Hand-over note after the customer visit

The buyer makes crop-spraying drones for a large farm-machinery group, which sells them under its own badge and reopens the price every autumn. They want a new battery-powered multirotor sprayer for orchards and small fields. One operator flies it, refills it and moves it by pickup.

What they need:
- 20 litres of liquid a flight and up to 20 L/min in all. Drop size must change in flight, without swapping nozzles.
- At most 33 kg ready to fly, with battery and empty tank.
- At least 5 minutes of hover with a full tank, and thrust of at least 1.4 times take-off weight for gusts.
- At most 3.0 m each way with rotors turning, to suit their clearings.
- Folded by one person without tools, to stand on a pickup floor of 1.2 by 1.1 m, at most 1.0 m high.
- An emergency landing with a full tank, at three times its weight on the ground.
- A 50 N knock on anything that sticks out.
- Farm chemicals, dust, sun, rain and a daily hosing.

It must take what they already own or buy:
- Their 52.2 V, 15.5 Ah battery: 260 by 129 by 250 mm, 6.6 kg, dropped in from above, with its socket facing down from an overhang at the top.
- Two radar drums, 104 mm across, 162 mm high and 0.6 kg each, on four M4 screws. One stands on the nose and one looks down at the rear.

Volume is 20,000 a year. The price aim is 2,600 dollars ex works without battery, radars and cameras, and they expect 3% off every year after.

The maker casts aluminium, moulds plastics and assembles. Its moulding shop runs no carbon-filled grades and cannot pack sections a centimetre thick. It has nobody for composite lay-up.

## Design

**What it has to lift**

I start from mass, because it sets everything else. My parts list adds up to about 35.1 kg with the battery, plus 1.4 kg of wiring. With 20 kg of liquid it takes off at about 56.5 kg, or 554 N. That is already over the buyer's 33 kg, so I size the aircraft for the weight I expect.

The first choice is how many rotors. Inside a 3.0 m square, six rotors can have a radius of about 0.50 m each, 4.7 m² in all. Four rotors of 0.635 m give 5.07 m² and fit in less. Six would also need two more motors, controllers, hinges and spray stalks, which works against the price aim. What six would give is a chance of surviving a motor failure. Four rotors do not have that, and this hazard stays open. A dead motor drops all 57 kg, so it may fly only over ground cleared of people, the operator included, and the flight control must hold it back from the edge of that ground. When a motor dies, it must stop the other three within half a second. Neither function is in the model yet. The worst case is an empty tank: at their peak of 295 N each, they can add 3 × 295 / 36.5 × 0.5 = 12 m/s sideways in that time. With v as the ground speed plus these 12 m/s and h as the height, the aircraft travels v × (0.5 + √(2h/g)) before it lands and slides v²/g on grass, at a friction of 0.5; its blades reach up to 2 m farther. The distance to keep is the sum of the three: at 3 m and 5 m/s it is 22 + 29 + 2 = 53 m. Thrown pieces of blade may fly farther, so a drop trial must show whether that is enough, and the buyer must say whether they can clear so much.

Filling the whole 3.0 m with four rotors would take a radius near 0.74 m. The arms would grow by about 100 mm each and the folded length would pass 1.2 m. So I stay at 0.635 m, with about 35 mm between the front and rear discs.

Each rotor carries 139 N in hover. Ideal power is 139 N × 6.7 m/s = 0.93 kW. The motor's rated 8 N·m at 1,550 rpm is 1.3 kW, so the blade must reach a figure of merit of 0.72. That needs testing. The peak of 17 N·m gives about 295 N, and I load the structure with 309 N a rotor. The motor is a bought frameless set with a 100 by 28 mm stator, driving directly. Two 6002 bearings carry the shaft, and 309 N is small against their static rating of nearly 3 kN.

**Blades bought in carbon**

The shop could mould the blades solid in 30% glass-filled nylon, in two shots, but the eight would weigh 2.2 kg on an aircraft that is too heavy already. It has no lay-up hands, and eight an aircraft means 160,000 a year, so I buy hollow carbon blades to my drawing. Two 1 mm skins of about 350 cm² each make 110 g. The solid shank and eye, 14 and 16 mm thick, and the thicker skins beside them add about 50 g. I allow 160 g a blade, or 1.3 kg for the eight, which saves 0.9 kg. At 2,400 rpm a blade pulls about 0.16 kg × 0.25 m × (251 rad/s)² = 2.5 kN. The eye is 38 mm wide with a 12 mm bore, so the stress is 2,500 / (26 × 16) = 6 MPa. The shank beside it has about 290 mm² and sees 9 MPa from the pull. Lift adds bending of up to 155 N × 0.4 m on 490 mm³, or 127 MPa, so its fatigue life must be worked out with the supplier. The 10 mm pivot bolt sees 16 MPa in double shear. The blades swing on these bolts to lie back along the arm.

**Arms that fold past each other**

The arms are bought carbon tube, 45 by 2 mm. At the mouth of the root socket the moment is 309 N × 0.591 m = 183 N·m, which gives 66 MPa. Aluminium tube of the same size, with a yield of 240 MPa, would be strong enough but adds 0.7 kg over four arms.

The joints lie 455 mm apart along the body and the arms are about 650 mm long, so folded arms must overlap. The joints differ in height by only 48 mm, less than a tube with its controller needs. I therefore cant the hinges by 14 degrees. Front arms fold back and down, rear arms forward and up, and the axes of the folded tubes lie about 160 mm apart. Lifting a rear arm takes about 9 N at the pod. C-shaped nylon clips on the side beams hold the tubes.

The cant has a price. Lift pushes a front arm onto its stop, but it tries to fold a rear arm. With the rear rotor's 3 degree roll and the motor's torque, about 75 N·m acts on a 73 mm lever, so the rear latch hook holds 1.0 kN. The hook pulls in line with the lever's pivot, and a spring plunger locks the lever. A switch senses the hook itself, so the aircraft can refuse to start with a latch open.

The fork, arm root, latch lever and motor mount are each one part used at all four corners. That is the main saving in dies. All the castings are A380, with machining only at holes, seats and joint faces. Four M6 screws hold each fork to a 7 mm frame wall. With rows 48 mm apart, 216 N·m puts about 2.3 kN on each screw of the loaded row; the cant and the motor's torque raise the worst one to about 3 kN.

**Body, battery and tank**

Two cast end frames are joined by two extruded side beams. A welded frame would be cheaper in tooling but costs labour on every aircraft. The frames are open trays for the electronics. Their 3 mm stamped lids, with eight M5 screws each, close them into boxes and carry arm bending to the beams. The aircraft must not fly without its lids.

Tank and battery stand one behind the other between the frames. The liquid is 20 kg at 38 mm ahead of centre and the battery 6.6 kg at 127 mm behind: 760 against 840 kg·mm. As the tank empties, the balance moves back by only about 20 mm.

The tank is blown in HDPE and rests on four 500 N load cells, which weigh the liquid. At three times weight they share 23 kg × 29.4 = 676 N. The liquid's centre lies 13 mm ahead of their middle, so the front two take about 215 N each, more than the range of a 200 N cell.

Its weight, hoses and cable alone would not keep the tank on its cones, as a sharp drop could lift it when empty. Four pins, screwed to bosses welded on its sides, therefore reach under the cells' rails and the side beams. They have 3 to 4 mm of slack, less than the 8 mm height of the cones, so the cells still weigh freely. The empty tank with its pumps weighs about 3 kg, which makes 88 N at three times weight. If two pins take it all, the tank's wall round their bosses sees roughly 14 MPa, and HDPE yields above 20 when cool but about a third lower in hot sun, so the bosses need a wider foot.

Two bent-tube hoops form the landing gear. Their raised middles leave four short feet, which stand better on rough ground than long skids. A rear crossbar ties the legs and carries the downward radar.

**Getting the liquid out**

Fixed nozzles tie drop size to pressure and flow. I use a spinning disc under each rotor, on a stalk, where speed sets the drop size. Two magnetically coupled pumps draw from a sump through a strainer, and each feeds two heads through its own channel of a flow meter and its own valve. At 10 L/min and 1.8 bar a pump does 30 W of useful work against a rated 141 W at its shaft.

The discs are the tighter limit. At 5 L/min a head, the rated 0.1 N·m accelerates the liquid only up to about 7,500 rpm. At the full 14,000 rpm a head can pass 2.7 L/min continuously. Finest drops and full flow do not come together.

**Wiring, assembly and service**

The front battery feed runs inside the left beam, and signals and aerial leads inside the right one. Wires and a hose run inside each arm, with a slack loop at the hinge. All hose joints at the valves hang below the frames, away from the boards. The electronics bays are drained, and the boards are coated.

Assembly goes frame, landing gear, boards, arms, tank and its pins, lids and covers, propellers, battery. A speed controller is changed as a sealed unit. Four screws hold it, but the pod's lower cover and the spray head must come off to reach its plugs. The strainer comes out from below.

**Against the brief**

- 20 litres: met. About 1,200 cm² inside × 18.7 cm, less 1.4 litres for bevels, chin and ribs, is 21 litres to the brim.
- 33 kg: missed, at about 36.5 kg. The castings are the main cause. They and the other parts together must still lose 3.5 kg; how has to be worked out.
- 3.0 m span: met, 2.69 m wide and 2.58 m long.
- Folded size: met, about 1.06 by 0.96 by 0.83 m, without tools. Loading by one person is not shown: it weighs 30 kg without its battery, so a ramp or hoist has to be worked out.
- Hover: 15.5 Ah at an estimated 125 A is 7.4 minutes, or 5.9 with a fifth in reserve. To be tested.
- Thrust: current is held to 250 A, twice hover. Thrust goes as power to the 2/3, so 1.6 times weight, less the battery's voltage sag. To be tested.
- 20 L/min: to be tested. Drop size changes in flight, within the disc limit above.
- Emergency landing: the front knees of the hoops reach about 100 MPa, or 130 if the feet bear on their inner ends, against a yield of 240. The load cells see 215 of their 500 N. Sockets, frame floors and the tank's pins, with wider bosses, are to be tested.
- 50 N knock: at a disc, 50 N × 0.24 m puts only 6 MPa in the stalk's neck. The pod bowl's floor, about 3 mm thick, and the nose radar mount still have to be worked out. The rest is to be tested.
- Chemicals, sun and hosing: to be tested. The cap and filter gaskets, the pumps' inlet and rim seals and the O-rings in the bought fittings are FKM, and the nose, belly and tail covers ASA.
- Battery and radars: drawn to the buyer's sizes, but the fit is not shown. The guides leave 0.4 mm a side and rely on ribs and catches on the battery; these, its socket and the radars' 88 mm screw circle must be checked against the buyer's drawings.
- Price: not costed, nor is the 3% off every year. Shared corner parts and four rotors serve it, though the bought blades take some of that back.

**Too heavy, and unsafe over people**

The model that follows does not have the lighter castings and other parts, or the wider tank bosses, yet. The weight, the drop trial and the open points above hold up its release.

design.py (build123d, millimetres) builds the pieces and their assembly, and ends with product, the parts list, where each made piece names the folder of its shop programs. Its other words: bodies: what moves as one, the first standing still; joins: how the copies of a body hold; joints: a tree, each at 0 in the pose drawn; stops: copies that meet at the end of a range; followers: pushed along until they touch; springs: their two ends; order: each copy with the way it comes from, and how far; show: about six seconds of the product at work; limbs: a latch, tab or flap that bends as part of its piece; carries: the load of its use; yearly: how many are made in a year; spec: the ratings, loads, sizes and flows of such a product; drives: what moves each axis; tools: tool points with their payload; balances: it walks, flies, swims or balances; harnesses: wires and cables with their ends, holds and runs, cut to length. Part 1 of 4:

FILE: design.py
"""Crop-spraying quadcopter: 20 litres, folding arms and blades, four spinning-disc spray heads."""

from collections import defaultdict
from functools import cache
from math import acos, atan, atan2, cos, degrees, hypot, radians, sin, sqrt, tan

from build123d import *


# Arms. The nose points to -y, and the aircraft's left is +x.
FRONT, REAR, LEFT, RIGHT = -1, 1, 1, -1
JOINT_X = 200
JOINT_Y = {FRONT: -205, REAR: 250}
JOINT_Z = {FRONT: 495, REAR: 543}
ARM_SWEEP = {FRONT: 42, REAR: 39}
ARM_RISE = {FRONT: 2.5, REAR: -1.5}
ARM_LENGTH = {FRONT: 676, REAR: 646}
MOTOR_ROLL = {FRONT: 0, REAR: 3}
HINGE_CANT = 14
ROTOR_ANGLE = {(FRONT, RIGHT): -82, (FRONT, LEFT): -136, (REAR, LEFT): -178, (REAR, RIGHT): -152}
TUBE_D, TUBE_WALL = 45, 2

# End frames and side beams
FRAME_WALL, FRAME_END_WALL, FRAME_DRAFT = 3, 7, 1.5
FRAME_FLOOR = {FRONT: 448, REAR: 490}
FRAME_RIM = {FRONT: 535, REAR: 585}
WELL_Y = {FRONT: -150, REAR: 198}
FRAME_TIP = {FRONT: (132, -330), REAR: (104, 362)}
BAY_RIM, BAY_STEP = 478, (-238, -256)
LID_T = 3
# The lids close the frames to boxes: they carry the arms' bending moment from the end walls to the side beams
LID_SCREWS = {FRONT: [(149.5, -213), (60, -153)], REAR: [(136, 284), (96, 355)]}
LID_RIBS = {FRONT: (-42, 90), REAR: (39, 57)}  # from each screw toward its wall
LID_LUGS = {FRONT: [(150, -142.5), (205, -150.5)], REAR: [(150, 194), (202.3, 202)]}  # screws outside the wall
LID_EDGE = {FRONT: -145, REAR: 197}  # toward the well, clear of the weighed tank and of the battery
BEAM_X, BEAM_W, BEAM_H, BEAM_WALL = 156, 24, 56, 1.8
BEAM_Z, BEAM_SLOPE, BEAM_GAP, BEAM_BOLT = 501, 7, 1.5, 22
BEAM_BOLTS_AT = {FRONT: (22, 48), REAR: (304, 332)}
TONGUE_T, TONGUE_DRAFT = 5, 0.7
TONGUE_END = {FRONT: -94, REAR: 140}
TONGUE_FOOT = {FRONT: 470, REAR: 506}
TIE_POST, TIE_Z, TIE_BORE, TIE_REACH = {FRONT: (53, -206), REAR: (44, 258)}, 35, 10, 13
# The valves hang outside, under the frames: no joint of the liquid's path lies in a bay with the boards
VALVE_Y, VALVE_SCREW, OUTLET_X, OUTLET_Z, INLET_X, INLET_Z = {FRONT: -211, REAR: 272}, 8, 22, -28, 52, -56
CLIP_OUT, CLIP_DROP, CLIP_W, CLIP_BOLT, CLIP_MOUTH, CLIP_WALL, CLIP_FOOT = 72, 64, 32, 22.5, 40, 3.4, 30
CLIP_ENTRY = 7.5  # the slope of the folding arm's way into the clip
JAW_ROOT, JAW_OPEN = CLIP_DROP - 3, 8.2  # where the clip's long jaw bends, and how far

# Arm hinge and latch, about the middle of the joint face: x along the arm, z along the hinge
HINGE_Y, HINGE_D, BUSH_D = 32, 10, 12
FORK_DEPTH, FORK_BASE, FORK_GAP, FORK_HALF = 23, 8, 31, 39
FORK_BOLTS = [(y, z) for y in (-20, 20) for z in (-24, 24)]
FORK_CUT = (-14, 16)  # floor and inner end of the milled ear faces
FORK_PINS, FORK_PIN = [(0, -25), (0, 25)], 4  # they set the arm's roll on the frame
CABLE_WAY, KNUCKLE = 34, FORK_GAP - 1.1
STOP_Y, STOP_SEAT, STOP_RANGE = -33, -7, 0.6  # the stop screw sets the latch free of play
ROOT_D, ROOT_LENGTH, ROOT_FLANGE, ROOT_BORE, ROOT_PIN_X = 53, 85, 4, 45.2, 70
LATCH_X, LATCH_Y, CATCH_X, LATCH_PIN, PIN_LENGTH = 22, -41, -8, 6, 35
LEVER_T, LEVER_HALF, LEVER_WEB, LEVER_END = 2.5, 12, -53, 110
LEVER_NOSE, HOOK_REACH, HOOK_DRAW = CATCH_X - 11, 4.5, 4  # the hook goes past the pin's middle, and its slope draws the arm home
LOCK_X, LOCK_PIN, LOCK_TRAVEL = 40, 4, 4  # a plunger in the lever drops into the root once the hook is home
SWITCH_X, SWITCH_Y, SWITCH_LENGTH = LEVER_NOSE - 0.8, -53.5, 20  # it senses the lever's nose, and so the hook itself
SPRING_X, SPRING_SEAT, SPRING_D, SPRING_WIRE = 58, -29, 12, 1.3

# Motor pod, about the point where the arm meets the rotor axis: x outward, z up
POD_R, POD_DEPTH, POD_LUG_R, POD_LUGS = 70, 52, 74, (0, 125, -125)
DECK_Z, DECK_T, MOTOR_BOLT_R = 42, 5, 27
CLAMP_END, CLAMP_STOP, CLAMP_BORE = -150, -71, 45.1
CLAMP_BOLTS, CLAMP_BOLT_Z, MOUNT_PIN_X = (-139, -112), 31, -84
STATOR_D, STATOR_BORE, STATOR_Z, STATOR_H, SLOTS, MAGNETS = 100, 72, 53, 28, 36, 42
SHAFT_D, BEARING_D, BEARING_W, BEARING_Z, HUB_D = 15, 32, 9, (40, 73), 39  # 6002
BELL_R, BELL_BORE, BELL_FOOT, BELL_LIP_R, BELL_LIP_Z, BELL_TOP = 58, 111, 51, 64, 86, 93
PROP_Z, PROP_BOLT_R, PROP_PILOT = 106, 17, 20  # bolts and pilot
PLATE_T, WASHER_T, BLADE_ROOT_T, BLADE_ROOT_D, PIVOT_R = 4, 1, 16, 38, 40
BLADE_BUSH = 15
BLADE_Z = PROP_Z + PLATE_T + WASHER_T + BLADE_ROOT_T / 2
# From the pivot: station, width in plan, leading edge, pitch angle, thickness, rise
BLADE_ROWS = [(0, 26, 13, 0, 14, 0), (20, 28, 14, 0, 14, 0.3), (42, 34, 16, 7, 14, 1.2), (75, 48, 21, 17, 13, 2.5), (120, 66, 28, 20, 12, 4),
              (175, 77, 32, 18, 11, 5.5), (240, 77, 32, 16, 10, 7), (310, 72, 30, 14, 9, 9), (380, 65, 27, 12, 8, 11),
              (450, 56, 23, 10, 6.6, 13), (510, 48, 19, 9, 5.4, 15), (555, 40, 15, 8, 4.4, 16), (580, 33, 10, 7, 3.5, 17), (595, 23, 3, 7, 2.5, 17)]
BLADE_EDGE = 0.8
ESC_X, ESC_HALF, ESC_TOP, ESC_RIM, ESC_FLOOR, ESC_WALL = (-185, -50), 30, -27, -29, -49.3, 2
ESC_SCREWS = [(x, y) for x in (-138, -84) for y in (-21, 21)]
ESC_BOARD, ESC_BOARD_Z, LAMP_X = (-181, -57, -26, 26), -44, -174
ESC_WIRES, ESC_LEADS, ESC_WIRE_Z, ESC_LEAD_Z = (-18, -8, 0, 8, 18), (-4, 4), -39.2, -32.5
NECK_D, NECK_FOOT, STALK_D, STALK_OFFSET, STALK_FOOT = 30, -68, 68, 7, -215
STALK_ROWS = [(-92, 0, 15.5, 4), (-115, 1.5, 18.5, 3), (-140, 4, 24.5, 2.4), (-168, 6.2, 30.5, 2.3), (-200, 7, 33.8, 2.2)]  # z, offset, radius, wall
HEAD_FOOT, FEED_X, DISC_D, DISC_Z, NIPPLE_Z = -275, 22, 78, -290, STALK_FOOT
DISC_MOTOR_SCREWS = [(0, 8), (0, -8), (-8, 0)]
JET_R, JETS, RING_H = 13.9, 12, 6

# Landing gear
LEG_D, LEG_WALL, LEG_BEND, HOOP_TILT, LEG_SPLAY = 24, 1.5, 50, 8.5, 13
LEG_X, LEG_Y = 170, {FRONT: -196, REAR: 256}
KNEE_Z = {FRONT: 185, REAR: 135}
SKID = [(-215, 12), (-112, 12), (-42, 61), (148, 61), (218, 12), (314, 12)]
SOCKET_D, SOCKET_LENGTH, SOCKET_T, SOCKET_BOLT, SOCKET_PAD = 31, 62, 6, 44, 16.5
SOCKET_SCREWS, SOCKET_FLOOR = [(-23, 18), (-23, -18), (-35, 0)], 6
BAR_D, BAR_Z = 20, 210
TEE_SCREWS, TEE_WEB = [(20, 23), (23, -16), (-20, 0)], 4.3

# Nose, tail and electronics
COVER_WALL = 2.2
NOSE_ROWS = [(448, 146, -374, -158), (535, 144, -367, -160), (570, 138, -356, -163), (592.2, 96, -328, -176)]  # z, half width, face, back
BROW_ROWS = [(533, 62, 141, -364, -291), (582, 70, 139, -362, -294), (591, 78, 131, -354, -302)]  # z, inner and outer side, face, back
BELLY_Z, BELLY_BACK, BELLY_SCREWS = 420, -226, [(100, -312), (100, -262)]
HATCH_HALF, HATCH_TOP, HATCH_BOLT, SPOT = 92, 520, (34, 17), (66, 42)
RADAR_D, RADAR_BASE, RADAR_DOME, RADAR_BOLT_R, RADAR_Y, RADAR_Z = 104, 30, 132, 44, -252, 590
REAR_RADAR = (118, 304, 134)
PEDESTAL_SCREW_R, NOSE_SCREW_R = 26, 61
STEREO_BASE, STEREO_SCREW, STEREO_FRONT_Y, STEREO_DOWN_Y = 45, 25, -332, -280
CAMERA = (0, -348, 421)
CAMERA_SCREWS = [(22, -320)]
BOARD_T, GASKET_SHEET = 1.6, 2
TERMINAL_H, TERMINAL_HOLE, TERMINAL_PINS = 6, 1.5, [(2.54 * (i - 1.5), 2.54 * (j - 1.5)) for i in range(4) for j in range(4)]  # press-fit M5 terminals
MAIN_BOARD, MAIN_BOARD_Z = (-122, 122, -326, -244), 480
MAIN_BOARD_SCREWS = [(116, -320), (116, -250), (42, -250)]
MODULE_X, MODULE_Y, MODULE_SIZE, MODULE_DEPTH, MODULE_DROP, GASKET_T = (-73, 0, 73), -295, (35, 28), 15, 9, 1.6
MODULE_SCREWS, MODULE_BOARD_SCREWS = [(31, 0)], [(22, 17), (-22, -17)]
POWER_BOARD, POWER_BOARD_Z, POWER_BOARD_SCREWS = (-88, 88, 297, 353), 522, [(82, 303), (82, 347), (38, 321)]
AERIAL = (140, 258)
CONTROL_AERIAL = (-82, RADAR_Y, RADAR_Z)
VIDEO, VIDEO_SCREWS, VIDEO_AERIAL = (88, -205), [(-15, -15), (15, 15)], (82, RADAR_Y, RADAR_Z)
TAIL_SCREWS = [(62, 305)]
BATTERY, BATTERY_Z, PLUG_Y, PLUG_Z = (-130, 130, 63, 192), (412, 662), 222, 606  # top and plug
GUIDE_Y, PLUG_PIN, PLUG_BOLT, PLUG_STUDS = 104, 41, 58, [(26, -7), (26, 7)]

# Tank and pumps
TANK_WALL, TANK_PARTING, TANK_Y, TANK_DRAFT, TANK_BEVEL = 2.5, -25, (-136, 56), 1, 22
TANK_FOOT, TANK_SHOULDER, TANK_TOP, BELLY_HALF, SHOULDER_HALF = 290, 582, 708, 138, 190
TANK_RIBS = {FRONT: (490, 540), REAR: (445, 500, 555)}  # grooves that keep the flat faces from bulging onto frame and battery
FILLER_X, FILLER_D, FILLER_Z, FILLER_H, FILLER_PITCH = 70, 104, 716, 24, 3
CELL_X, CELL_Y, CELL_Z, CELL_SCREW = 168, 40, 556, 12
TANK_PIN, TANK_PIN_Z = (10, 4.3, 0, 14), 475  # four pins under the cells' rails keep the tank on its cones, with less play than these are high
SUMP_Y, SUMP_DROP, PORT_D, PORT_PITCH, PORT_FACE, PORT_SEAT = 0, 28, 32, 1.5, 38, 14.2
PUMP_X, PUMP_PIPE, PUMP_OUTLET, PUMP_FACE, PUMP_END, PUMP_FLANGE, PUMP_SCREW_R = 17.6, 22, 47, 56, 118, 66, 29
STRAP_X, STRAP_R, STRAP_REACH, STRAP_BOSS = 97, 27.8, 39.5, 16  # a lined clip hangs each pump's motor from the tank
METER_Z, METER_SCREWS, METER_BOSS = (346, 372), [(26, 328), (26, 390)], 9

CUT, KEEP = Mode.SUBTRACT, Mode.INTERSECT
X, Y, Z = Vector(1, 0, 0), Vector(0, 1, 0), Vector(0, 0, 1)
COARSE = {3: 0.5, 4: 0.7, 5: 0.8, 6: 1, 8: 1.25}


# ---------------------------------------------------------------- sketches and features

def slope(angle):
    return tan(radians(angle))


def ring(radius, angles):
    return [(radius * cos(radians(a)), radius * sin(radians(a))) for a in angles]


def four(radius):
    return ring(radius, (45, 135, 225, 315))


def pairs(points):
    """Each point and its mirror image in x."""
    return [(side * p[0], *p[1:]) for p in points for side in (LEFT, RIGHT)]


def whole(half):
    """A symmetric outline from its +x half."""
    return [*half, *((-p[0], *p[1:]) for p in reversed(half))]


def rect(x0, x1, y0, y1):
    return [(x0, y0), (x1, y0), (x1, y1), (x0, y1)]


def outline(points, r=0.0, grow=0.0):
    """Sketch through corners (x, y) or (x, y, radius), rounded by r and moved outward by grow."""
    corners = [Vector(*p[:2]) for p in points]
    sense = 1 if sum(a.cross(b).Z for a, b in zip(corners, corners[1:] + corners[:1])) > 0 else -1
    arcs = []
    for k, corner in enumerate(corners):
        a, b = (corner - corners[k - 1]).normalized(), (corners[(k + 1) % len(corners)] - corner).normalized()
        corner += (a + b).cross(Z) * (sense * grow / (1 + a.dot(b)))
        radius, half = points[k][2] if len(points[k]) > 2 else r, acos(a.dot(b)) / 2
        radius = radius and max(radius + grow * (1 if a.cross(b).Z * sense > 0 else -1), 0.3)
        arcs.append((corner - a * radius * tan(half), corner + (b - a).normalized() * radius * (1 / cos(half) - 1), corner + b * radius * tan(half)))
    edges = []
    for k, arc in enumerate(arcs):
        edges.append(Edge.make_line(arcs[k - 1][2], arc[0]))
        if (arc[0] - arc[2]).length > 1e-6:
            edges.append(Edge.make_three_point_arc(*arc))
    return Face(Wire(edges))


def lofted(sketches, ruled=True):
    with BuildPart() as feature:
        loft(list(sketches), ruled=ruled)
    return feature.part


def prism(points, z0, z1, r=0.0, on=Plane.XY):
    with BuildPart() as feature:
        extrude(on * Pos(0, 0, z0) * outline(points, r), z1 - z0, dir=on.z_dir)
    return feature.part


def pad(points, z0, z1, r=0.0, draft=1.0, lean=(0, 0), on=Plane.XY):
    """A drafted extrusion that narrows from z0 to z1; lean is its drift in x and y for each mm of z."""
    drift = Pos(lean[0] * (z1 - z0), lean[1] * (z1 - z0), z1)
    return lofted([on * Pos(0, 0, z0) * outline(points, r), on * drift * outline(points, r, -abs(z1 - z0) * slope(draft))])


def twin(points, half, r=0.0, draft=1.0, start=0.0):
    """Pads to both sides of a parting at z = 0."""
    return [pad(points, way * start, way * half, r, draft) for way in (1, -1)]


def turned(profile, at=(0, 0), on=Plane.XY):
    """A profile of (radius, height) revolved about the plane's normal."""
    frame = Plane(on.from_local_coords((*at, 0)), on.x_dir, on.z_dir)
    with BuildPart() as feature:
        revolve(frame * (Plane.XZ * outline(profile)), Axis(frame.origin, frame.z_dir))
    return feature.part


def post(d, z0, z1, at=(0, 0), draft=1.0, on=Plane.XY):
    """A round boss, d across at z0, that narrows toward z1."""
    return turned([(0, z0), (d / 2, z0), (d / 2 - abs(z1 - z0) * slope(draft), z1), (0, z1)], at, on)


def rod(d, z0, z1, at=(0, 0), on=Plane.XY):
    return post(d, z0, z1, at, 0, on)


def sleeve(d, bore, z0, z1):
    return turned(rect(bore / 2, d / 2, z0, z1))


def around(feature, count, start=0.0):
    return [Rot(0, 0, start + k * 360 / count) * feature for k in range(count)]


def hole(at, along, d, depth, **more):
    return {"at": tuple(Vector(at)), "along": tuple(Vector(along).normalized()), "d": d, "depth": depth, **more}


def tapped(at, along, size, depth, pitch=None):
    """A tapped hole, drilled three pitches past its thread."""
    lead = pitch or COARSE[size]
    return hole(at, along, round(size - lead, 1), depth + 3 * lead, tap=size, tap_depth=depth, pitch=lead)


def reamed(at, along, d, depth):
    return hole(at, along, round(d - 0.2, 1), depth, ream=d)


def drilled(blank, holes, pockets=()):
    """The blank less its machined pockets and its holes, each with the drill's point."""
    with BuildPart() as piece:
        add(blank)
        for pocket in pockets:
            add(pocket, mode=CUT)
        cutters = []
        for h in holes:
            r = h.get("ream", h["d"]) / 2
            mouth = [(h["tap"] / 2, -0.5), (h["tap"] / 2, h["tap_depth"]), (r, h["tap_depth"])] if "tap" in h else [(r, -0.5)]
            cutters.append(turned([(0, -0.5), *mouth, (r, h["depth"]), (0, h["depth"] + 0.6 * r)], on=Plane(h["at"], z_dir=h["along"])))
        if cutters:
            add(cutters, mode=CUT)
    return piece.part


def seat(at, out, x=None):
    """The place of a part whose z axis points along out."""
    return Plane(at, x_dir=x, z_dir=out).location


def spot(place, *point):
    return (place * Pos(*point)).position


def heading(place, way):
    return spot(place, *way) - place.position


# ---------------------------------------------------------------- skeleton

@cache
def arm_axes(end, side):
    """The arm's direction, the level direction in which it folds, and up."""
    sweep, rise = radians(ARM_SWEEP[end]), radians(ARM_RISE[end])
    out = Vector(side * cos(sweep) * cos(rise), end * sin(sweep) * cos(rise), sin(rise))
    return out, Vector(side * sin(sweep), -end * cos(sweep), 0), (Z - out * out.Z).normalized()


def root_place(end, side):
    """Front arms fold back and down, rear arms forward and up."""
    out, fold, up = arm_axes(end, side)
    fold = fold * cos(radians(HINGE_CANT)) + up * end * sin(radians(HINGE_CANT))
    return seat((side * JOINT_X, JOINT_Y[end], JOINT_Z[end]), out.cross(fold), out)


def pod_place(end, side):
    out, fold, up = arm_axes(end, side)
    return seat(spot(root_place(end, side), ARM_LENGTH[end], 0, 0), up + fold * slope(MOTOR_ROLL[end]), out)


def beam_place(side):
    return Pos(side * (BEAM_X + BEAM_W / 2), WELL_Y[FRONT], BEAM_Z) * Rot(BEAM_SLOPE, 0, 0)


@cache
def stowed(end, side):
    """The angle at which the folded arm lies in its clip, and the clip's place on the beam."""
    angle, along = 130, 150
    for _ in range(20):
        arm = root_place(end, side) * Pos(0, HINGE_Y) * Rot(0, 0, angle) * Pos(0, -HINGE_Y)
        tube = heading(arm, X)
        up = (X.cross(tube) * -1).normalized()
        clip = seat(spot(beam_place(side), side * BEAM_W / 2, along, 0), (X * side).cross(up), X * side)
        centre = spot(clip, CLIP_OUT, CLIP_DROP, 0)
        miss = arm.position + tube * (centre - arm.position).dot(tube) - centre
        angle, along = angle + 0.3 * side * miss.X, along + 2.5 * miss.Z
    return angle, clip


def frame_lean(end):
    """The die's pull, as y for each mm of z, that leaves the end walls square to the arms."""
    return -end * (slope(FRAME_DRAFT) + slope(ARM_RISE[end])) / sin(radians(ARM_SWEEP[end]))


def frame_plan(end, end_wall=0.0):
    out, fold, _ = arm_axes(end, LEFT)
    centre = Vector(JOINT_X, JOINT_Y[end]) - Vector(out.X, out.Y) * ((FORK_DEPTH + end_wall) / (1 - out.Z ** 2))
    near, far = centre + fold * (35 + 0.1 * end_wall), centre - fold * 78
    return whole([(*FRAME_TIP[end], 12), (far.X, far.Y, 8), (near.X, near.Y, 6), (JOINT_X - 4, WELL_Y[end], 6)])


def frame_sketch(end, z, inside=False):
    rise = z - JOINT_Z[end]
    plan = frame_plan(end, inside * (FRAME_END_WALL - FRAME_WALL))
    return Pos(0, rise * frame_lean(end), z) * outline(plan, grow=rise * slope(FRAME_DRAFT) - inside * FRAME_WALL)


def well_y(end, z):
    """The face of an end frame toward the tank and battery."""
    return WELL_Y[end] + (z - JOINT_Z[end]) * (frame_lean(end) - end * slope(FRAME_DRAFT))


def hoop_point(side, y, z):
    return Vector(side * (LEG_X + (FRAME_FLOOR[FRONT] - z) * slope(HOOP_TILT)), y, z)


def leg_point(end, side, z):
    return hoop_point(side, LEG_Y[end] + end * (FRAME_FLOOR[end] - z) * slope(LEG_SPLAY), z)


LEG_LEAN = hypot(slope(HOOP_TILT), slope(LEG_SPLAY))
LEG_AXIS = Plane((0, 0, 0), x_dir=(1, 0, LEG_LEAN), z_dir=(LEG_LEAN, 0, -1))


def socket_place(end, side):
    return seat(leg_point(end, side, FRAME_FLOOR[end]), Z, (side * slope(HOOP_TILT), end * slope(LEG_SPLAY), 0))


HATCH = Plane((0, NOSE_ROWS[0][2], NOSE_ROWS[0][0]), x_dir=X, z_dir=(0, NOSE_ROWS[0][0] - NOSE_ROWS[1][0], NOSE_ROWS[1][2] - NOSE_ROWS[0][2]))
SUMP = Pos(0, TANK_PARTING, TANK_FOOT) * Rot(TANK_DRAFT, 0, 0) * Pos(0, SUMP_Y - TANK_PARTING, -SUMP_DROP)


# ---------------------------------------------------------------- frame

def frame_boss(end, d, x, y, top, draft=0.8):
    """A boss that rises from the frame's floor along the die's pull."""
    height = top - FRAME_FLOOR[end] - 1
    return lofted([Pos(x, y - height * frame_lean(end), top - height) * Face(Wire.make_circle(d / 2 + height * slope(draft))), Pos(x, y, top) * Face(Wire.make_circle(d / 2))])


def bay_step():
    """Above the low walls of the avionics bay."""
    return prism([(BAY_STEP[0], FRAME_RIM[FRONT]), (BAY_STEP[0], 700), (-500, 700), (-500, BAY_RIM), (BAY_STEP[1], BAY_RIM)], -300, 300, on=Plane.YZ)


@cache
def frame_casting(end):
    floor, rim, lean = FRAME_FLOOR[end], FRAME_RIM[end], (0, frame_lean(end))
    board_screws, board_z = (MAIN_BOARD_SCREWS, MAIN_BOARD_Z) if end == FRONT else (POWER_BOARD_SCREWS, POWER_BOARD_Z)
    with BuildPart() as piece:
        loft([frame_sketch(end, floor), frame_sketch(end, rim)], ruled=True)
        room = lofted([frame_sketch(end, floor + FRAME_WALL, True), frame_sketch(end, rim + 1, True)])
        add(room.fillet(1.4, room.edges().group_by(Axis.Z)[0]), mode=CUT)
        for (x, y), angle in zip(pairs(LID_SCREWS[end]), (a for toward in LID_RIBS[end] for a in (toward, 180 - toward))):
            rib = [(*tuple(spot(Pos(x, y) * Rot(0, 0, angle), u, v))[:2], r) for u, v, r in ((-4.2, -4.2, 4.1), (24, -4.2, 0), (24, 4.2, 0), (-4.2, 4.2, 4.1))]
            add(pad(rib, rim, floor + 1, 0, -0.6, lean))
        add([post(96, floor + 1, floor + SOCKET_FLOOR, (x, LEG_Y[end]), 45) for x in (10 - LEG_X, LEG_X - 10)])
        if end == FRONT:  # the wall is thicker at the corner, where the outer lug brings in the lid's load
            face = well_y(end, rim)
            add([pad([(side * 184, face - 1), (side * 196, face - 1), (side * 200, face - 6), (side * 188, face - 5.5)], rim, floor + 1, 0.5, -FRAME_DRAFT, lean) for side in (LEFT, RIGHT)])
        loft([frame_sketch(end, floor), frame_sketch(end, rim)], ruled=True, mode=KEEP)
        root = well_y(end, TONGUE_FOOT[end]) + end * 0.4
        add([pad(rect(side * (BEAM_X - TONGUE_T), side * (BEAM_X + 0.4), root, TONGUE_END[end]), TONGUE_FOOT[end], rim, 0, -TONGUE_DRAFT, lean) for side in (LEFT, RIGHT)])
        for side in (LEFT, RIGHT):  # a gusset under each tongue
            loft([Pos(side * (BEAM_X - TONGUE_T / 2), well_y(end, z), z) * outline(rect(-half, half, end, -end * reach)) for z, half, reach in ((floor, 2, 4), (TONGUE_FOOT[end], 2.4, 26))])
        add([pad(rect(x - 5, x + 5, y - 5, y + 5), rim, rim - 15, 3, 1.5, lean) for x, y in pairs(LID_LUGS[end])])
        add([pad(rect(x - 1.5, x + 1.5, y - 1.5, y + 1.5), rim, rim - 10, 1.4, 2, lean) for x, y in pairs(LID_LUGS[end])], mode=CUT)
        if end == FRONT:
            add(bay_step(), mode=CUT)
            add(pad(rect(-136, 136, -246, -242.5), floor + 1, floor + 20, lean=lean))
            add([pad(rect(x - 6, x + 6, FRAME_TIP[end][1] - 2, FRAME_TIP[end][1] + 3), floor + 1, floor + 20, 1, lean=lean) for x, _ in pairs([HATCH_BOLT])])
            add([frame_boss(end, 8, x, y, floor + 6, 3) for x, y in pairs(BELLY_SCREWS + CAMERA_SCREWS)])
        add([frame_boss(end, 7, x, y, board_z) for x, y in pairs(board_screws)])
        add([frame_boss(end, 8, x, y, floor + TIE_Z) for x, y in pairs([TIE_POST[end]])])
    return piece.part


def tongue_cut(end):
    """The milled seat of a side beam, as (y, z): it starts half a millimetre off the frame's wall."""
    low, high, tip = TONGUE_FOOT[end] - 2, FRAME_RIM[end] + 2, TONGUE_END[end] - end * 10
    return [(well_y(end, low) - end * 0.5, low), (well_y(end, high) - end * 0.5, high), (tip, high), (tip, low)]


def hatch_depth():
    """From the nose's face back to the frame's front wall, at the hatch bolts."""
    z = FRAME_FLOOR[FRONT] + HATCH_BOLT[1] - 3
    return -HATCH.to_local_coords(Vector(0, FRAME_TIP[FRONT][1] + (z - JOINT_Z[FRONT]) * (frame_lean(FRONT) - slope(FRAME_DRAFT)), z)).Z


# Ways for cables through the floor (x, y, d)
FLOOR_WAY = {FRONT: (0, -180, 20.5), REAR: (98, 286, 20)}
CELL_WAY = (162, -172)
DRAIN = {FRONT: (80, -232), REAR: (70, 212)}


def beam_way(end, side):
    """The cables' hole into a side beam, on the inside of the wall and square to it."""
    z = BEAM_Z + (WELL_Y[end] - WELL_Y[FRONT]) * slope(BEAM_SLOPE)
    outside = seat((beam_place(side).position.X, well_y(end, z), z), Vector(0, -1, well_y(end, z + 1) - well_y(end, z)) * end)
    return outside * seat((0, 0, -FRAME_WALL), -Z)


def frame_holes(end):
    floor, rim, holes = FRAME_FLOOR[end], FRAME_RIM[end], []
    for side in (LEFT, RIGHT):
        root, beam = root_place(end, side), beam_place(side)
        for y, z, d in [(0, 0, CABLE_WAY), *((y, z, FORK_PIN + 0.1) for y, z in FORK_PINS), *((y, z, 6.4) for y, z in FORK_BOLTS)]:
            holes.append(hole(spot(root, -FORK_DEPTH, y, z), heading(root, -X), d, FRAME_END_WALL + 0.5))
        holes.append(tapped(spot(root, -FORK_DEPTH, SWITCH_Y, 0), heading(root, -X), 5, FRAME_END_WALL + 1, 0.5))
        holes += [hole(spot(beam, -side * BEAM_W / 2, y, z), X * -side, 5.1, 8) for y in BEAM_BOLTS_AT[end] for z in (-BEAM_BOLT, BEAM_BOLT)]
        holes.append(hole(spot(beam_way(end, side), 0, 0, -FRAME_WALL), heading(beam_way(end, side), Z), 20, FRAME_WALL + 1))
        holes += [hole(spot(socket_place(end, side), u, v, 0), Z, 5.5, SOCKET_FLOOR + 1) for u, v in SOCKET_SCREWS]
    holes += [tapped((x, y, rim), -Z, 5, 9) for x, y in pairs(LID_SCREWS[end] + LID_LUGS[end])]
    holes += [tapped((x, y, floor + TIE_Z), -Z, 4, 7) for x, y in pairs([TIE_POST[end]])]
    holes += [hole((x, y, floor), Z, 4.5, 4) for x, y in pairs([DRAIN[end]])]
    holes += [hole((x, VALVE_Y[end] + y, floor), Z, d, 4) for x, y, d in [(0, 0, 5), (0, -VALVE_SCREW, 4.5), (0, VALVE_SCREW, 4.5), *pairs([(OUTLET_X, 0, 12)])]]
    holes.append(hole((*FLOOR_WAY[end][:2], floor + FRAME_WALL), -Z, FLOOR_WAY[end][2], 22))
    if end == REAR:
        return holes + [tapped((x, y, POWER_BOARD_Z), -Z, 3, 7) for x, y in pairs(POWER_BOARD_SCREWS)]
    holes += [tapped((x, y, MAIN_BOARD_Z), -Z, 3, 8) for x, y in pairs(MAIN_BOARD_SCREWS)]
    holes += [tapped((x, y, floor), Z, 3, 7.5) for x, y in pairs(BELLY_SCREWS + CAMERA_SCREWS)]
    holes += [hole((x, STEREO_DOWN_Y, floor), Z, 3.4, 4) for x in (-STEREO_SCREW, STEREO_SCREW)]
    return holes + [tapped(HATCH.from_local_coords((x, y, -hatch_depth())), -HATCH.z_dir, 4, 8) for x, y in pairs([HATCH_BOLT])]


def end_frame(end):
    seats = [prism(tongue_cut(end), side * BEAM_X, side * (BEAM_X + 4), on=Plane.YZ) for side in (LEFT, RIGHT)]
    return drilled(frame_casting(end), frame_holes(end), seats)


def make_front_frame():
    return end_frame(FRONT)


def make_rear_frame():
    return end_frame(REAR)


def lid_flat(end):
    """A lid's outline, its round holes (x, y, d) and its windows."""
    tip, far, near = [Vector(x, y) for x, y, _ in frame_plan(end, 0.4 + (FRAME_RIM[end] - JOINT_Z[end]) * slope(ARM_RISE[end]))[:3]]
    (inner, back), (outer, _) = LID_LUGS[end][:2]
    corner = near + (near - far) * ((outer + 7 - near.X) / (near - far).X)
    tip, far, near, back = [(round(x, 1), round(y, 1), 6) for x, y, *_ in (tip, far, corner, (corner.X, back - end * 6.5))]
    well = [(inner - 8, back[1], 4), (inner - 16, LID_EDGE[end], 4)]
    if end == FRONT:
        holes = [(x, RADAR_Y + y, 4.5) for x, y in four(PEDESTAL_SCREW_R)] + [(0, RADAR_Y, 22)] + [(x, y, 12) for x, y in pairs([CELL_WAY])]
        holes += [(x, STEREO_FRONT_Y - 10, 3.4) for x in (-STEREO_SCREW, STEREO_SCREW)] + [(VIDEO[0] + x, VIDEO[1] + y, 3.4) for x, y in VIDEO_SCREWS]
        return whole([(62, STEREO_FRONT_Y - 20, 6), (62, far[1], 12), far, near, back, *well]), holes, [[(*p, 6) for p in rect(-40, 40, -326, -296)]]
    holes = [(x, y, 12.5) for x, y in pairs([AERIAL])] + [(x, PLUG_Y, 4.5) for x in (-PLUG_BOLT, PLUG_BOLT)] + [(x, y, 5.4) for x, y in pairs(TAIL_SCREWS)]
    return whole([tip, far, near, back, *well]), holes, [[(*p, 4) for p in rect(-39, 39, PLUG_Y - 16, PLUG_Y + 16)]]


def blanked(flat, thickness):
    edge, holes, windows = flat
    with BuildPart() as piece:
        with BuildSketch():
            add(outline(edge))
            for window in windows:
                add(outline(window), mode=CUT)
            for x, y, d in holes:
                with Locations((x, y)):
                    Circle(d / 2, mode=CUT)
        extrude(amount=thickness, dir=Z)
    return piece.part


def lid_holes(end):
    """Drilled close, as the screws carry shear."""
    return [hole((x, y, LID_T), -Z, 5.2, LID_T + 1) for x, y in pairs(LID_SCREWS[end] + LID_LUGS[end])]


def make_front_lid():
    return drilled(blanked(lid_flat(FRONT), LID_T), lid_holes(FRONT))


def make_rear_lid():
    return drilled(blanked(lid_flat(REAR), LID_T), lid_holes(REAR))


def beam_section():
    """Outline and cells as (z, x): the bolts cross the two small cells, the cables run in the large one."""
    w, h = BEAM_W / 2 - BEAM_WALL, BEAM_H / 2 - BEAM_WALL
    return rect(-BEAM_H / 2, BEAM_H / 2, -BEAM_W / 2, BEAM_W / 2), [rect(a, b, -w, w) for a, b in ((-h, -17.6), (-16, 16), (17.6, h))]


def beam_end(end):
    """Where the saw crosses the beam's axis, and its mitre."""
    z = BEAM_Z + (WELL_Y[end] - WELL_Y[FRONT]) * slope(BEAM_SLOPE)
    along = (well_y(end, z) - end * BEAM_GAP - WELL_Y[FRONT]) / cos(radians(BEAM_SLOPE))
    return round(along, 1), round(BEAM_SLOPE + degrees(atan(well_y(end, z + 1) - well_y(end, z))), 1)


def clip_bolts(end, side):
    return [spot(stowed(end, side)[1], 0, y, 0) for y in (-CLIP_BOLT, CLIP_BOLT)]


def guide_place(side):
    return seat((side * BEAM_X, GUIDE_Y, BEAM_Z + (GUIDE_Y - WELL_Y[FRONT]) * slope(BEAM_SLOPE)), X * -side, Y * -side)


def beam_holes():
    spots = clip_bolts(FRONT, LEFT) + clip_bolts(REAR, LEFT) + [spot(guide_place(LEFT), 0, y, -BEAM_W) for y in (-BEAM_BOLT, BEAM_BOLT)]
    holes = [hole(spot(beam_place(LEFT).inverse(), *p), -X, 4.5, BEAM_W + 1) for p in spots]
    return holes + [hole((BEAM_W / 2, y, z), -X, 5.1, BEAM_W + 1) for end in (FRONT, REAR) for y in BEAM_BOLTS_AT[end] for z in (-BEAM_BOLT, BEAM_BOLT)]


def make_side_beam():
    edge, cells = beam_section()
    with BuildPart() as piece:
        add(prism(edge, -20, 380, 2.5, Plane.ZX))
        add([prism(cell, -20, 380, 1, Plane.ZX) for cell in cells], mode=CUT)
        for end in (FRONT, REAR):
            along, mitre = beam_end(end)
            split(bisect_by=Plane((0, along, 0), z_dir=(0, -end, end * slope(mitre))))
    return drilled(piece.part, beam_holes())


@cache
def arm_clip_moulding():
    centre, r = (CLIP_OUT, CLIP_DROP), TUBE_D / 2
    with BuildPart() as piece:
        add(twin([(0, -CLIP_FOOT), (4.5, -CLIP_FOOT), (4.5, -14, 3), (50, -10, 24), (76, CLIP_DROP - r), (49, CLIP_DROP - 4), (34, 14, 4), (4.5, 14, 3), (4.5, CLIP_FOOT), (0, CLIP_FOOT)], CLIP_W / 2, 1, 0.6))
        add([post(TUBE_D + 2 * CLIP_WALL, 0, way * CLIP_W / 2, centre) for way in (1, -1)])
        add([post(TUBE_D + 0.1, 0, way * CLIP_W, centre, -1) for way in (1, -1)], mode=CUT)
        lip = CLIP_MOUTH - r  # the long far jaw springs, and the short near one guides
        mouth = [(-1, -r - 0.1), (8, -r - 0.1), (8, -r - 8), (40, -r - 8), (40, r + 8), (16, r + 8), (16, lip + 1), (15, lip), (-1, lip)]
        add([Pos(*centre) * Rot(0, 0, CLIP_ENTRY) * half for half in twin(mouth, CLIP_W, 0, -1)], mode=CUT)
        add(twin([(3.2, -11), (33.3, -8.4), (30.6, 11), (3.2, 11)], CLIP_W, 1.2, -1, 1.5), mode=CUT)
        add(twin([(35.9, -8.2), (48.1, -7.1, 18), (71, 38.4), (59.5, 41.6), (49.2, 50.8), (33.9, 4)], CLIP_W, 1.2, -1, 1.5), mode=CUT)
    return piece.part


CLIP_HOLES = [hole((0, y, 0), X, 4.5, 5) for y in (-CLIP_BOLT, CLIP_BOLT)]


def make_arm_clip():
    return drilled(arm_clip_moulding(), CLIP_HOLES)


def make_battery_guide():
    with BuildPart() as piece:
        add(pad(rect(-24, 24, -40, 48), 0, 3, 5))
        add(pad(whole([(15.5, -36, 3), (15.5, 32, 4), (20, 45, 1), (17, 45, 1), (12.5, 32, 4), (12.5, -33, 1)]), 2, BEAM_X - BATTERY[1] - 0.4, draft=0.6))
        add([post(4.5, 0, 3, (0, y), -1) for y in (-BEAM_BOLT, BEAM_BOLT)], mode=CUT)
    return piece.part


CELL_RAIL = [(0, 0), (0, 33), (-3, 33), (-3, 3), (-72, 3), (-72, 0)]  # (z, x)
CELL_RAIL_HALF = 58


def cell_rail_place(side):
    return Pos(side * (BEAM_X - 3), TANK_PARTING, CELL_Z) * Rot(0, 0, 90 - 90 * side)


def cell_rail_holes(side):
    holes = [hole(spot(cell_rail_place(side).inverse(), *p) - X * (BEAM_W + 3), X, 4.5, 4) for p in clip_bolts(FRONT, side)]
    return holes + [tapped((CELL_X - BEAM_X + 3 + k, y + k, 0), -Z, 3, 4.5) for y in (-CELL_Y, CELL_Y) for k in (-CELL_SCREW + 3, CELL_SCREW)]


def cell_rail(side):
    return drilled(prism(CELL_RAIL, -CELL_RAIL_HALF, CELL_RAIL_HALF, 0.5, Plane.ZX), cell_rail_holes(side))


def make_left_cell_rail():
    return cell_rail(LEFT)


def make_right_cell_rail():
    return cell_rail(RIGHT)


# ---------------------------------------------------------------- landing gear

@cache
def leg_socket_casting():
    with BuildPart() as piece:
        add(post(SOCKET_D + 2, -10, SOCKET_LENGTH, on=LEG_AXIS))
        add(pad(rect(-6, 6, -SOCKET_PAD - 0.57, SOCKET_PAD + 0.57), -10, SOCKET_BOLT + 9, 1.5, 0.6, on=LEG_AXIS))
        add([lofted([LEG_AXIS * Rot(0, 0, a) * Pos(0, 0, z) * outline(rect(-reach, -5, -w, w)) for z, reach, w in ((-10, 34, 2), (40, 14, 1.2))]) for a in (-26, 26)])
        split(bisect_by=Plane.XY.offset(-1), keep=Keep.BOTTOM)
        add(pad([(x, y, r) for y, x, r in whole([(19, 19.5, 14), (30, -19, 8), (11, -42, 9)])], 0, -SOCKET_T, draft=2, lean=(-LEG_LEAN, 0)))
        add(post(LEG_D - 0.5, SOCKET_LENGTH, -10, draft=0.7, on=LEG_AXIS), mode=CUT)
    return piece.part


LEG_SOCKET_HOLES = [hole(LEG_AXIS.z_dir * SOCKET_LENGTH, -LEG_AXIS.z_dir, LEG_D + 0.1, SOCKET_LENGTH + 5),
                    hole(LEG_AXIS.z_dir * SOCKET_BOLT + Y * SOCKET_PAD, -Y, 5.2, 2 * SOCKET_PAD + 1),
                    *(tapped((u, v, 0), -Z, 5, SOCKET_T + 2) for u, v in SOCKET_SCREWS)]


def make_leg_socket():
    return drilled(leg_socket_casting(), LEG_SOCKET_HOLES)


def hoop_path(side):
    front, rear = ([leg_point(end, side, FRAME_FLOOR[end] - 4), leg_point(end, side, KNEE_Z[end])] for end in (FRONT, REAR))
    return [*front, *(hoop_point(side, y, z) for y, z in SKID), *reversed(rear)]


def hoop_holes(side):
    sockets = [socket_place(end, side) for end in (FRONT, REAR)]
    return [hole(spot(s, *(LEG_AXIS.z_dir * SOCKET_BOLT + Y * LEG_D / 2)), heading(s, -Y), 5.2, LEG_D + 1) for s in sockets]


def hoop(side):
    points = hoop_path(side)
    with BuildPart() as piece:
        with BuildLine() as path:
            FilletPolyline(*points, radius=LEG_BEND)
        with BuildSketch(Plane(points[0], z_dir=points[1] - points[0])):
            Circle(LEG_D / 2)
            Circle(LEG_D / 2 - LEG_WALL, mode=CUT)
        sweep(path=path.wire())
    return drilled(piece.part, hoop_holes(side))


def make_left_hoop():
    return hoop(LEFT)


def make_right_hoop():
    return hoop(RIGHT)


BAR_CENTRE = Vector(0, leg_point(REAR, LEFT, BAR_Z).Y, BAR_Z)
BAR_HALF = round(leg_point(REAR, LEFT, BAR_Z).X - 14.5)
HANGER_BOLT, HANGER_FLAT = 20, 13
BAR_HOLES = [hole((REAR_RADAR[0] + HANGER_BOLT, BAR_D / 2, 0), -Y, 4.2, BAR_D + 1)]


def make_crossbar():
    return drilled(turned(rect(BAR_D / 2 - LEG_WALL, BAR_D / 2, -BAR_HALF, BAR_HALF), on=Plane.YZ), BAR_HOLES)


TEE_LEG, TEE_BAR = (Plane((0, 0, 0), x_dir=-Z, z_dir=way) for way in (Y, (1, slope(HOOP_TILT) * cos(radians(LEG_SPLAY)), 0)))


def tee_bores(over=0):
    return [rod(LEG_D + over, -80, 80, on=TEE_LEG), rod(BAR_D + over, 0, 80, on=TEE_BAR)]


@cache
def make_tee_half():
    with BuildPart() as piece:
        add(turned([(0, -28), (15, -27.4, 1), (15, 27.4, 1), (0, 28)], on=TEE_LEG))
        add(turned([(0, 0), (13, 0), (13, 49.4, 1), (0, 50)], on=TEE_BAR))
        split(bisect_by=Plane.XY.offset(0.3))
        add(pad([(-13, -22), (10, -25), (29, -22), (43, -4), (40, 17), (24, 31), (10, 25), (-13, 22), (-26, 7), (-26, -7)], 0.3, TEE_WEB, 4))
        add(tee_bores(), mode=CUT)
        add([post(4.5, 0, 6, at, -1) for at in TEE_SCREWS], mode=CUT)
    return piece.part


def make_tee_mate():
    with BuildPart() as piece:
        mirror(make_tee_half(), Plane.XY)
    return piece.part


HANGER_DROP = (REAR_RADAR[1] - BAR_CENTRE.Y, REAR_RADAR[2] - BAR_Z)
HANGER = seat(BAR_CENTRE + X * REAR_RADAR[0], X, Y)
COMPASS = Pos(HANGER_DROP[0] + 24, HANGER_DROP[1] + 14, 3)  # far from the motor currents


@cache
def radar_hanger_moulding():
    u, v = HANGER_DROP
    plan = [(9, 12.6, 11), (-11, 12.6, 11), (u - 41, v + 36, 10), (u - 41, v - 41, 12), (u + 41, v - 41, 12), (u + 41, v + 36, 10)]
    with BuildPart() as piece:
        add(pad(plan, 0, 12))
        loft([Pos(0, 0, 3) * outline(plan, grow=-2.8), Pos(0, 0, 13) * outline(plan, grow=-2.6)], ruled=True, mode=CUT)
        add(post(26, 0, 32))
        add(pad(rect(-HANGER_FLAT - 0.2, HANGER_FLAT + 0.2, -4.5, 4.5), 1, 27, 1, 0.6))
        add([pad([(-1.2, -5), (u - 1.2, v - 39.5), (u + 1.2, v - 39.5), (1.2, -5)], 2, 11), pad(rect(u - 39.5, u + 39.5, v - 1.2, v + 1.2), 2, 10.5)])
        add([post(BAR_D - 0.8, 0, 33, draft=-0.6), post(22, 0, 13, (u - 18, v + 14), -1), *(post(4.5, 0, 4, (u + x, v + y), -1) for x, y in four(RADAR_BOLT_R))], mode=CUT)
    return piece.part


HANGER_HOLES = [hole((0, 0, 32), -Z, BAR_D + 0.1, 33), hole((HANGER_FLAT, 0, HANGER_BOLT), -X, 4.2, 2 * HANGER_FLAT + 1)]


def make_radar_hanger():
    return drilled(radar_hanger_moulding(), HANGER_HOLES)


# ---------------------------------------------------------------- arm hinge and latch

@cache
def hinge_fork_casting():
    back, floor = -FORK_DEPTH, FORK_BASE - FORK_DEPTH
    with BuildPart() as piece:
        add(pad(rect(-33, 52, -FORK_HALF - 0.8, FORK_HALF + 0.8), back, 13, 7, 0.8, on=Plane.YZ))
        add(prism([(back - 1, -50), (-STOP_RANGE, -50), (-STOP_RANGE, HINGE_Y - 16, 3), (11.5, HINGE_Y - 11, 9), (11.5, HINGE_Y + 11.5, 11), (back - 1, HINGE_Y + 12.5)], -50, 50), mode=KEEP)
        add(pad(rect(-28, 70, 0.9 - FORK_GAP, FORK_GAP - 0.9), back - 1, 14, 2, -0.8, on=Plane.YZ), mode=CUT)
        add(prism(whole([(FORK_GAP - 1.5, 7), (FORK_GAP + 2, 12)]), 0, 70, on=Plane.ZX), mode=CUT)  # lead-in for the knuckle
        add(pad(rect(-30, 29, -FORK_GAP - 2, FORK_GAP + 2), back, floor, draft=2, on=Plane.YZ))
        add(pad(rect(STOP_Y - 4.5, -29, -7, 7), back, STOP_SEAT, draft=1.5, on=Plane.YZ))
        add([post(10.4, STOP_SEAT, 1, (STOP_Y, 0), -2, Plane.YZ), post(3.8, STOP_SEAT, back, (STOP_Y, 0), 1, Plane.YZ)], mode=CUT)
        add([post(3.5, back, back + 7, (STOP_Y, way * 7), 2, Plane.YZ) for way in (1, -1)], mode=CUT)
        add([pad(rect(LATCH_Y - 6.5, -31, way * 6, way * 11.6), back, -1.5, 1.5, on=Plane.YZ) for way in (1, -1)])
        add(post(CABLE_WAY, back, floor, draft=-4, on=Plane.YZ), mode=CUT)
        add([pad(rect(-27, 34, way * 33, way * 36.5), back, back + 3.5, 1.4, 5, on=Plane.YZ) for way in (1, -1)], mode=CUT)
    return piece.part


FORK_HOLES = [reamed((0, HINGE_Y, FORK_HALF), -Z, HINGE_D, 2 * FORK_HALF + 2), reamed((CATCH_X, LATCH_Y, 11.5), -Z, LATCH_PIN, 25),
              *(reamed((-FORK_DEPTH, y, z), X, FORK_PIN, FORK_BASE + 1) for y, z in FORK_PINS), tapped((STOP_SEAT, STOP_Y, 0), -X, 5, FORK_DEPTH + STOP_SEAT + 2),
              *(hole((-FORK_DEPTH, y, z), X, 6.4, FORK_BASE + 1) for y, z in FORK_BOLTS)]


def make_hinge_fork():
    spans = ((-FORK_GAP, FORK_GAP), (FORK_HALF, FORK_HALF + 20), (-FORK_HALF - 20, -FORK_HALF))
    return drilled(hinge_fork_casting(), FORK_HOLES, [prism(rect(FORK_CUT[1], 70, *span), FORK_CUT[0], 20, 6.5, Plane.YZ) for span in spans])


# Cored out between the ribs of the hinge gusset and of the latch lug
ROOT_POCKETS = [[(5, 14), (24, 14), (24, 31.5), (5, 36)], [(27.5, 14), (54, 14), (54, 25), (27.5, 30.5)],
                [(3.5, -49), (16, -48.5), (16, -20), (3.5, -20)], [(18.5, -35.2), (28, -35.2), (28, -44.2), (34.5, -43.6), (34.5, -35.2), (43.4, -35.2), (45, -20), (18.5, -20)]]
ROOT_CORE = [(TUBE_D / 2 - 0.75, ROOT_FLANGE - 0.4), (TUBE_D / 2, ROOT_LENGTH - 2.5), (TUBE_D / 2 + 1.2, ROOT_LENGTH)]  # with the tube's lead-in


def root_channel(over=0.0):
    """The cables lie here when the arm is folded."""
    return pad(rect(8, HINGE_Y - 8 + over, -14.5 - over, 14.5 + over), -40, 1.6, 2, 0.6, on=Plane.YZ)

@cache
def arm_root_casting():
    r = ROOT_D / 2
    with BuildPart() as piece:
        add(twin([(-2, 8), (64, 10), (64, r - 1.5), (-2, HINGE_Y + 11.2)], KNUCKLE))
        add(prism([(x, z) for z, x in whole([(KNUCKLE - 0.5, -5), (KNUCKLE - 0.5, 14), (8, 70)])], -60, 60, on=Plane.XZ), mode=KEEP)
        add(twin([(-2, -15), (-2, LEVER_WEB + 0.8), (14, LEVER_WEB + 0.8), (LATCH_X + 4, LATCH_Y - 7), (LOCK_X + 5.5, LATCH_Y - 5.2, 4), (49, -r + 1), (49, -15)], LEVER_HALF - 0.4))
        for pocket in ROOT_POCKETS:
            add(twin(pocket, 30, 0.8, -1, 1.4), mode=CUT)
        add(turned([(0, -2), (r, -2), (r, ROOT_LENGTH - 8), (r - 1.2, ROOT_LENGTH), (0, ROOT_LENGTH)], on=Plane.YZ))
        corners = prism([(y, z) for z, y in whole([(20, -34), (FORK_HALF - 0.5, -30), (FORK_HALF - 0.5, 6), (20, 12)])], -5, 10, 7, Plane.YZ)
        add([half & corners for half in twin(rect(-2, ROOT_FLANGE + 0.4, -33, 10), FORK_HALF, draft=0.7)])
        split(bisect_by=Plane.YZ)
        add([post(22, 0, way * (KNUCKLE + 0.4), (0, HINGE_Y), 0.6) for way in (1, -1)])
        add([post(11, way * 20, way * 30, (ROOT_PIN_X, 0)) for way in (1, -1)])
        add(twin([(SPRING_X + x, y) for x, y in whole([(6.5, -24), (6.5, SPRING_SEAT), (4.2, SPRING_SEAT), (3.6, SPRING_SEAT - 4)])], 1.8))
        add([post(d - 0.7, 0, way * FORK_GAP, at, -0.6) for way in (1, -1) for d, at in ((BUSH_D, (0, HINGE_Y)), (LATCH_PIN, (LATCH_X, LATCH_Y)), (LOCK_PIN + 0.5, (LOCK_X, LATCH_Y)), (4, (ROOT_PIN_X, 0)))], mode=CUT)
        add(turned([(0, -12), (19.5, -12), (18, ROOT_FLANGE - 0.4), *ROOT_CORE, (0, ROOT_LENGTH)], on=Plane.YZ), mode=CUT)
        add(root_channel(), mode=CUT)
    return piece.part


ROOT_HOLES = [reamed((0, HINGE_Y, KNUCKLE), -Z, BUSH_D, 2 * FORK_GAP), reamed((LATCH_X, LATCH_Y, LEVER_HALF), -Z, LATCH_PIN, 2 * LEVER_HALF + 2),
              hole((LOCK_X, LATCH_Y, LEVER_HALF), -Z, LOCK_PIN + 0.5, 2 * LEVER_HALF), *(tapped((ROOT_PIN_X, 0, way * 30), Z * -way, 5, 10) for way in (1, -1))]


def make_arm_root():
    faces = [rod(25, way * KNUCKLE, way * FORK_GAP, (0, HINGE_Y)) for way in (1, -1)]
    return drilled(arm_root_casting(), ROOT_HOLES, [rod(ROOT_BORE, ROOT_FLANGE, ROOT_LENGTH + 1, on=Plane.YZ), *faces])


# The lever's two cheeks as (x, y): hook with its lead-in, notch, eyes of the pivot and the plunger, handle
HOOK_X, HOOK_FLOOR = CATCH_X - LATCH_PIN / 2 - 0.02, LATCH_Y - LATCH_PIN / 2 - 0.02
LEVER_CHEEK = [(LEVER_NOSE, LEVER_WEB + 2), (LEVER_NOSE, LATCH_Y - 3.5, 1), (HOOK_X - 2.8, LATCH_Y + HOOK_REACH, 1), (HOOK_X - HOOK_REACH * slope(HOOK_DRAW), LATCH_Y + HOOK_REACH, 1),
               (HOOK_X + LATCH_PIN / 2 * slope(HOOK_DRAW), HOOK_FLOOR, 2), (CATCH_X + 6, HOOK_FLOOR, 2), (LATCH_X - 10, LATCH_Y + 7.5, 6), (LOCK_X + 7, LATCH_Y + 7.5, 6),
               (LOCK_X + 22, LATCH_Y - 0.5, 10), (LEVER_END, LATCH_Y - 0.5, 3), (LEVER_END, LEVER_WEB + 2)]
# Both cheeks are tapped: the plunger goes into the one that lies on top
LEVER_HOLES = [tapped((LOCK_X, LATCH_Y, way * (LEVER_HALF + LEVER_T)), Z * -way, 8, LEVER_T + 2, 0.75) for way in (1, -1)]


def make_latch_lever():
    inner, outer, back = LEVER_HALF, LEVER_HALF + LEVER_T, LEVER_WEB - LEVER_T
    with BuildPart() as piece:
        channel = [(-30, -outer), (back, -outer, 2 * LEVER_T), (back, outer, 2 * LEVER_T), (-30, outer), (-30, inner), (LEVER_WEB, inner, LEVER_T), (LEVER_WEB, -inner, LEVER_T), (-30, -inner)]
        add(prism(channel, LEVER_NOSE, LEVER_END, on=Plane.YZ))
        add(prism([(LEVER_NOSE, back - 1), *LEVER_CHEEK[1:-1], (LEVER_END, back - 1)], -20, 20), mode=KEEP)
        add([rod(LATCH_PIN + 0.15, -20, 20, (LATCH_X, LATCH_Y)), rod(4.1, back - 1, LEVER_WEB + 1, (0, SPRING_X), Plane.ZX)], mode=CUT)
    return drilled(piece.part, LEVER_HOLES)


def make_latch_spring():
    return sleeve(SPRING_D, SPRING_D - 2 * SPRING_WIRE, 0, SPRING_SEAT - LEVER_WEB)


BOLT_SHANK, BOLT_BLANK, BOLT_HEAD, BOLT_THREAD, BOLT_KEY = HINGE_D - 0.05, 7.2, (17, 5), 11, (6, 3.5)
HINGE_GRIP, BLADE_GRIP = 2 * FORK_HALF, BLADE_ROOT_T + 2 * (PLATE_T + WASHER_T)


def bolt_profile(grip):
    """A fitted bolt with an M8 end; its shank stops short of the washer, which covers the thread's run-out."""
    r, (head, high), run_out = BOLT_SHANK / 2, BOLT_HEAD, -grip - 1.2
    end = [(0, run_out - BOLT_THREAD), (4, run_out - BOLT_THREAD), (4, run_out), (BOLT_BLANK / 2, run_out), (BOLT_BLANK / 2, 0.2 - grip)]
    return [*end, (r, 1 - grip), (r, 0), (head / 2, 0), (head / 2, high - 1), (head / 2 - 1, high), (0, high)]


def fitted_bolt(grip):
    with BuildPart() as piece:
        add(turned(bolt_profile(grip)))
        with BuildSketch(Plane.XY.offset(BOLT_HEAD[1])):
            RegularPolygon(BOLT_KEY[0] / 2, 6, major_radius=False)
        extrude(amount=-BOLT_KEY[1], mode=CUT)
    return piece.part


def make_hinge_bolt():
    return fitted_bolt(HINGE_GRIP)


def make_blade_bolt():
    return fitted_bolt(BLADE_GRIP)


def make_arm_tube(end, side):
    """Roll-wrapped carbon tube, with the holes of its four locating screws."""
    pod = root_place(end, side).inverse() * pod_place(end, side)
    holes = [hole((ROOT_PIN_X, 0, way * TUBE_D / 2), Z * -way, 5.1, 3) for way in (1, -1)]
    holes += [hole(spot(pod, MOUNT_PIN_X, way * TUBE_D / 2, 0), heading(pod, Y * -way), 5.1, 3) for way in (1, -1)]
    return drilled(turned(rect(TUBE_D / 2 - TUBE_WALL, TUBE_D / 2, ROOT_FLANGE, ARM_LENGTH[end] + CLAMP_STOP), on=Plane.YZ), holes)


BUNG, BUNG_T, BUNG_ROOT, BUNG_POD = (TUBE_D - 2 * TUBE_WALL + 2, 13), 10, 110, -125


def make_arm_bung():
    """Foam plug, glued in the tube, that holds the wires and the hose; they are drawn in before their ends are made."""
    return sleeve(*BUNG, 0, BUNG_T)


# ---------------------------------------------------------------- motor and propeller

MOUNT_ROOM = [(0, -30), (POD_R - 2.5, -30), (POD_R - 3.2, 0), (POD_R - 4.8, 12, 12), (53, DECK_Z - DECK_T, 3), (0, DECK_Z - DECK_T)]
MOUNT_CORE = [(0, CLAMP_END), (23.6, CLAMP_END), (22.3, CLAMP_END + 2.5), (21.4, CLAMP_STOP - 0.4), (19.8, CLAMP_STOP - 0.4), (19.4, -44), (0, -44)]
CLAMP_LUG = 7


@cache
def motor_mount_casting():
    with BuildPart() as piece:
        add(turned([(0, 0), (POD_R, 0), (POD_R - 1.6, 13, 14), (53, DECK_Z + 0.4, 2), (0, DECK_Z + 0.4)]))
        add(turned([(0, CLAMP_END), (25.2, CLAMP_END), (26, CLAMP_END + 6), (26, -95), (26.5, -45), (0, -45)], on=Plane.YZ))
        add(pad(rect(CLAMP_END + 3, CLAMP_BOLTS[1] + 8, -CLAMP_LUG - 0.13, CLAMP_LUG + 0.13), 20, CLAMP_BOLT_Z + 5.5, 2, 0.7))
        add([turned([(0, way * 20), (5.5, way * 20), (5.5, way * 29.9), (0, way * 30)], (0, MOUNT_PIN_X), Plane.ZX) for way in (1, -1)])
        add([post(7.5, ESC_TOP, -4, at, -1.5) for at in ESC_SCREWS])
        add([Rot(0, 0, a) * pad(rect(POD_R - 5, POD_LUG_R + 4.5, -4.5, 4.5), 0, 6, 4, 2) for a in POD_LUGS])
        add(turned(MOUNT_ROOM), mode=CUT)
        add(turned(MOUNT_CORE, on=Plane.YZ), mode=CUT)
        add(pad(rect(CLAMP_END - 5, CLAMP_BOLTS[1] + 16, -1.6, 1.6), 20, 40, 1.5, -1), mode=CUT)
        add([post(27, 30, 45, draft=-2), *around(pad(rect(-14, 14, 35, 46), 30, 45, 5, -2), 4)], mode=CUT)
    return piece.part
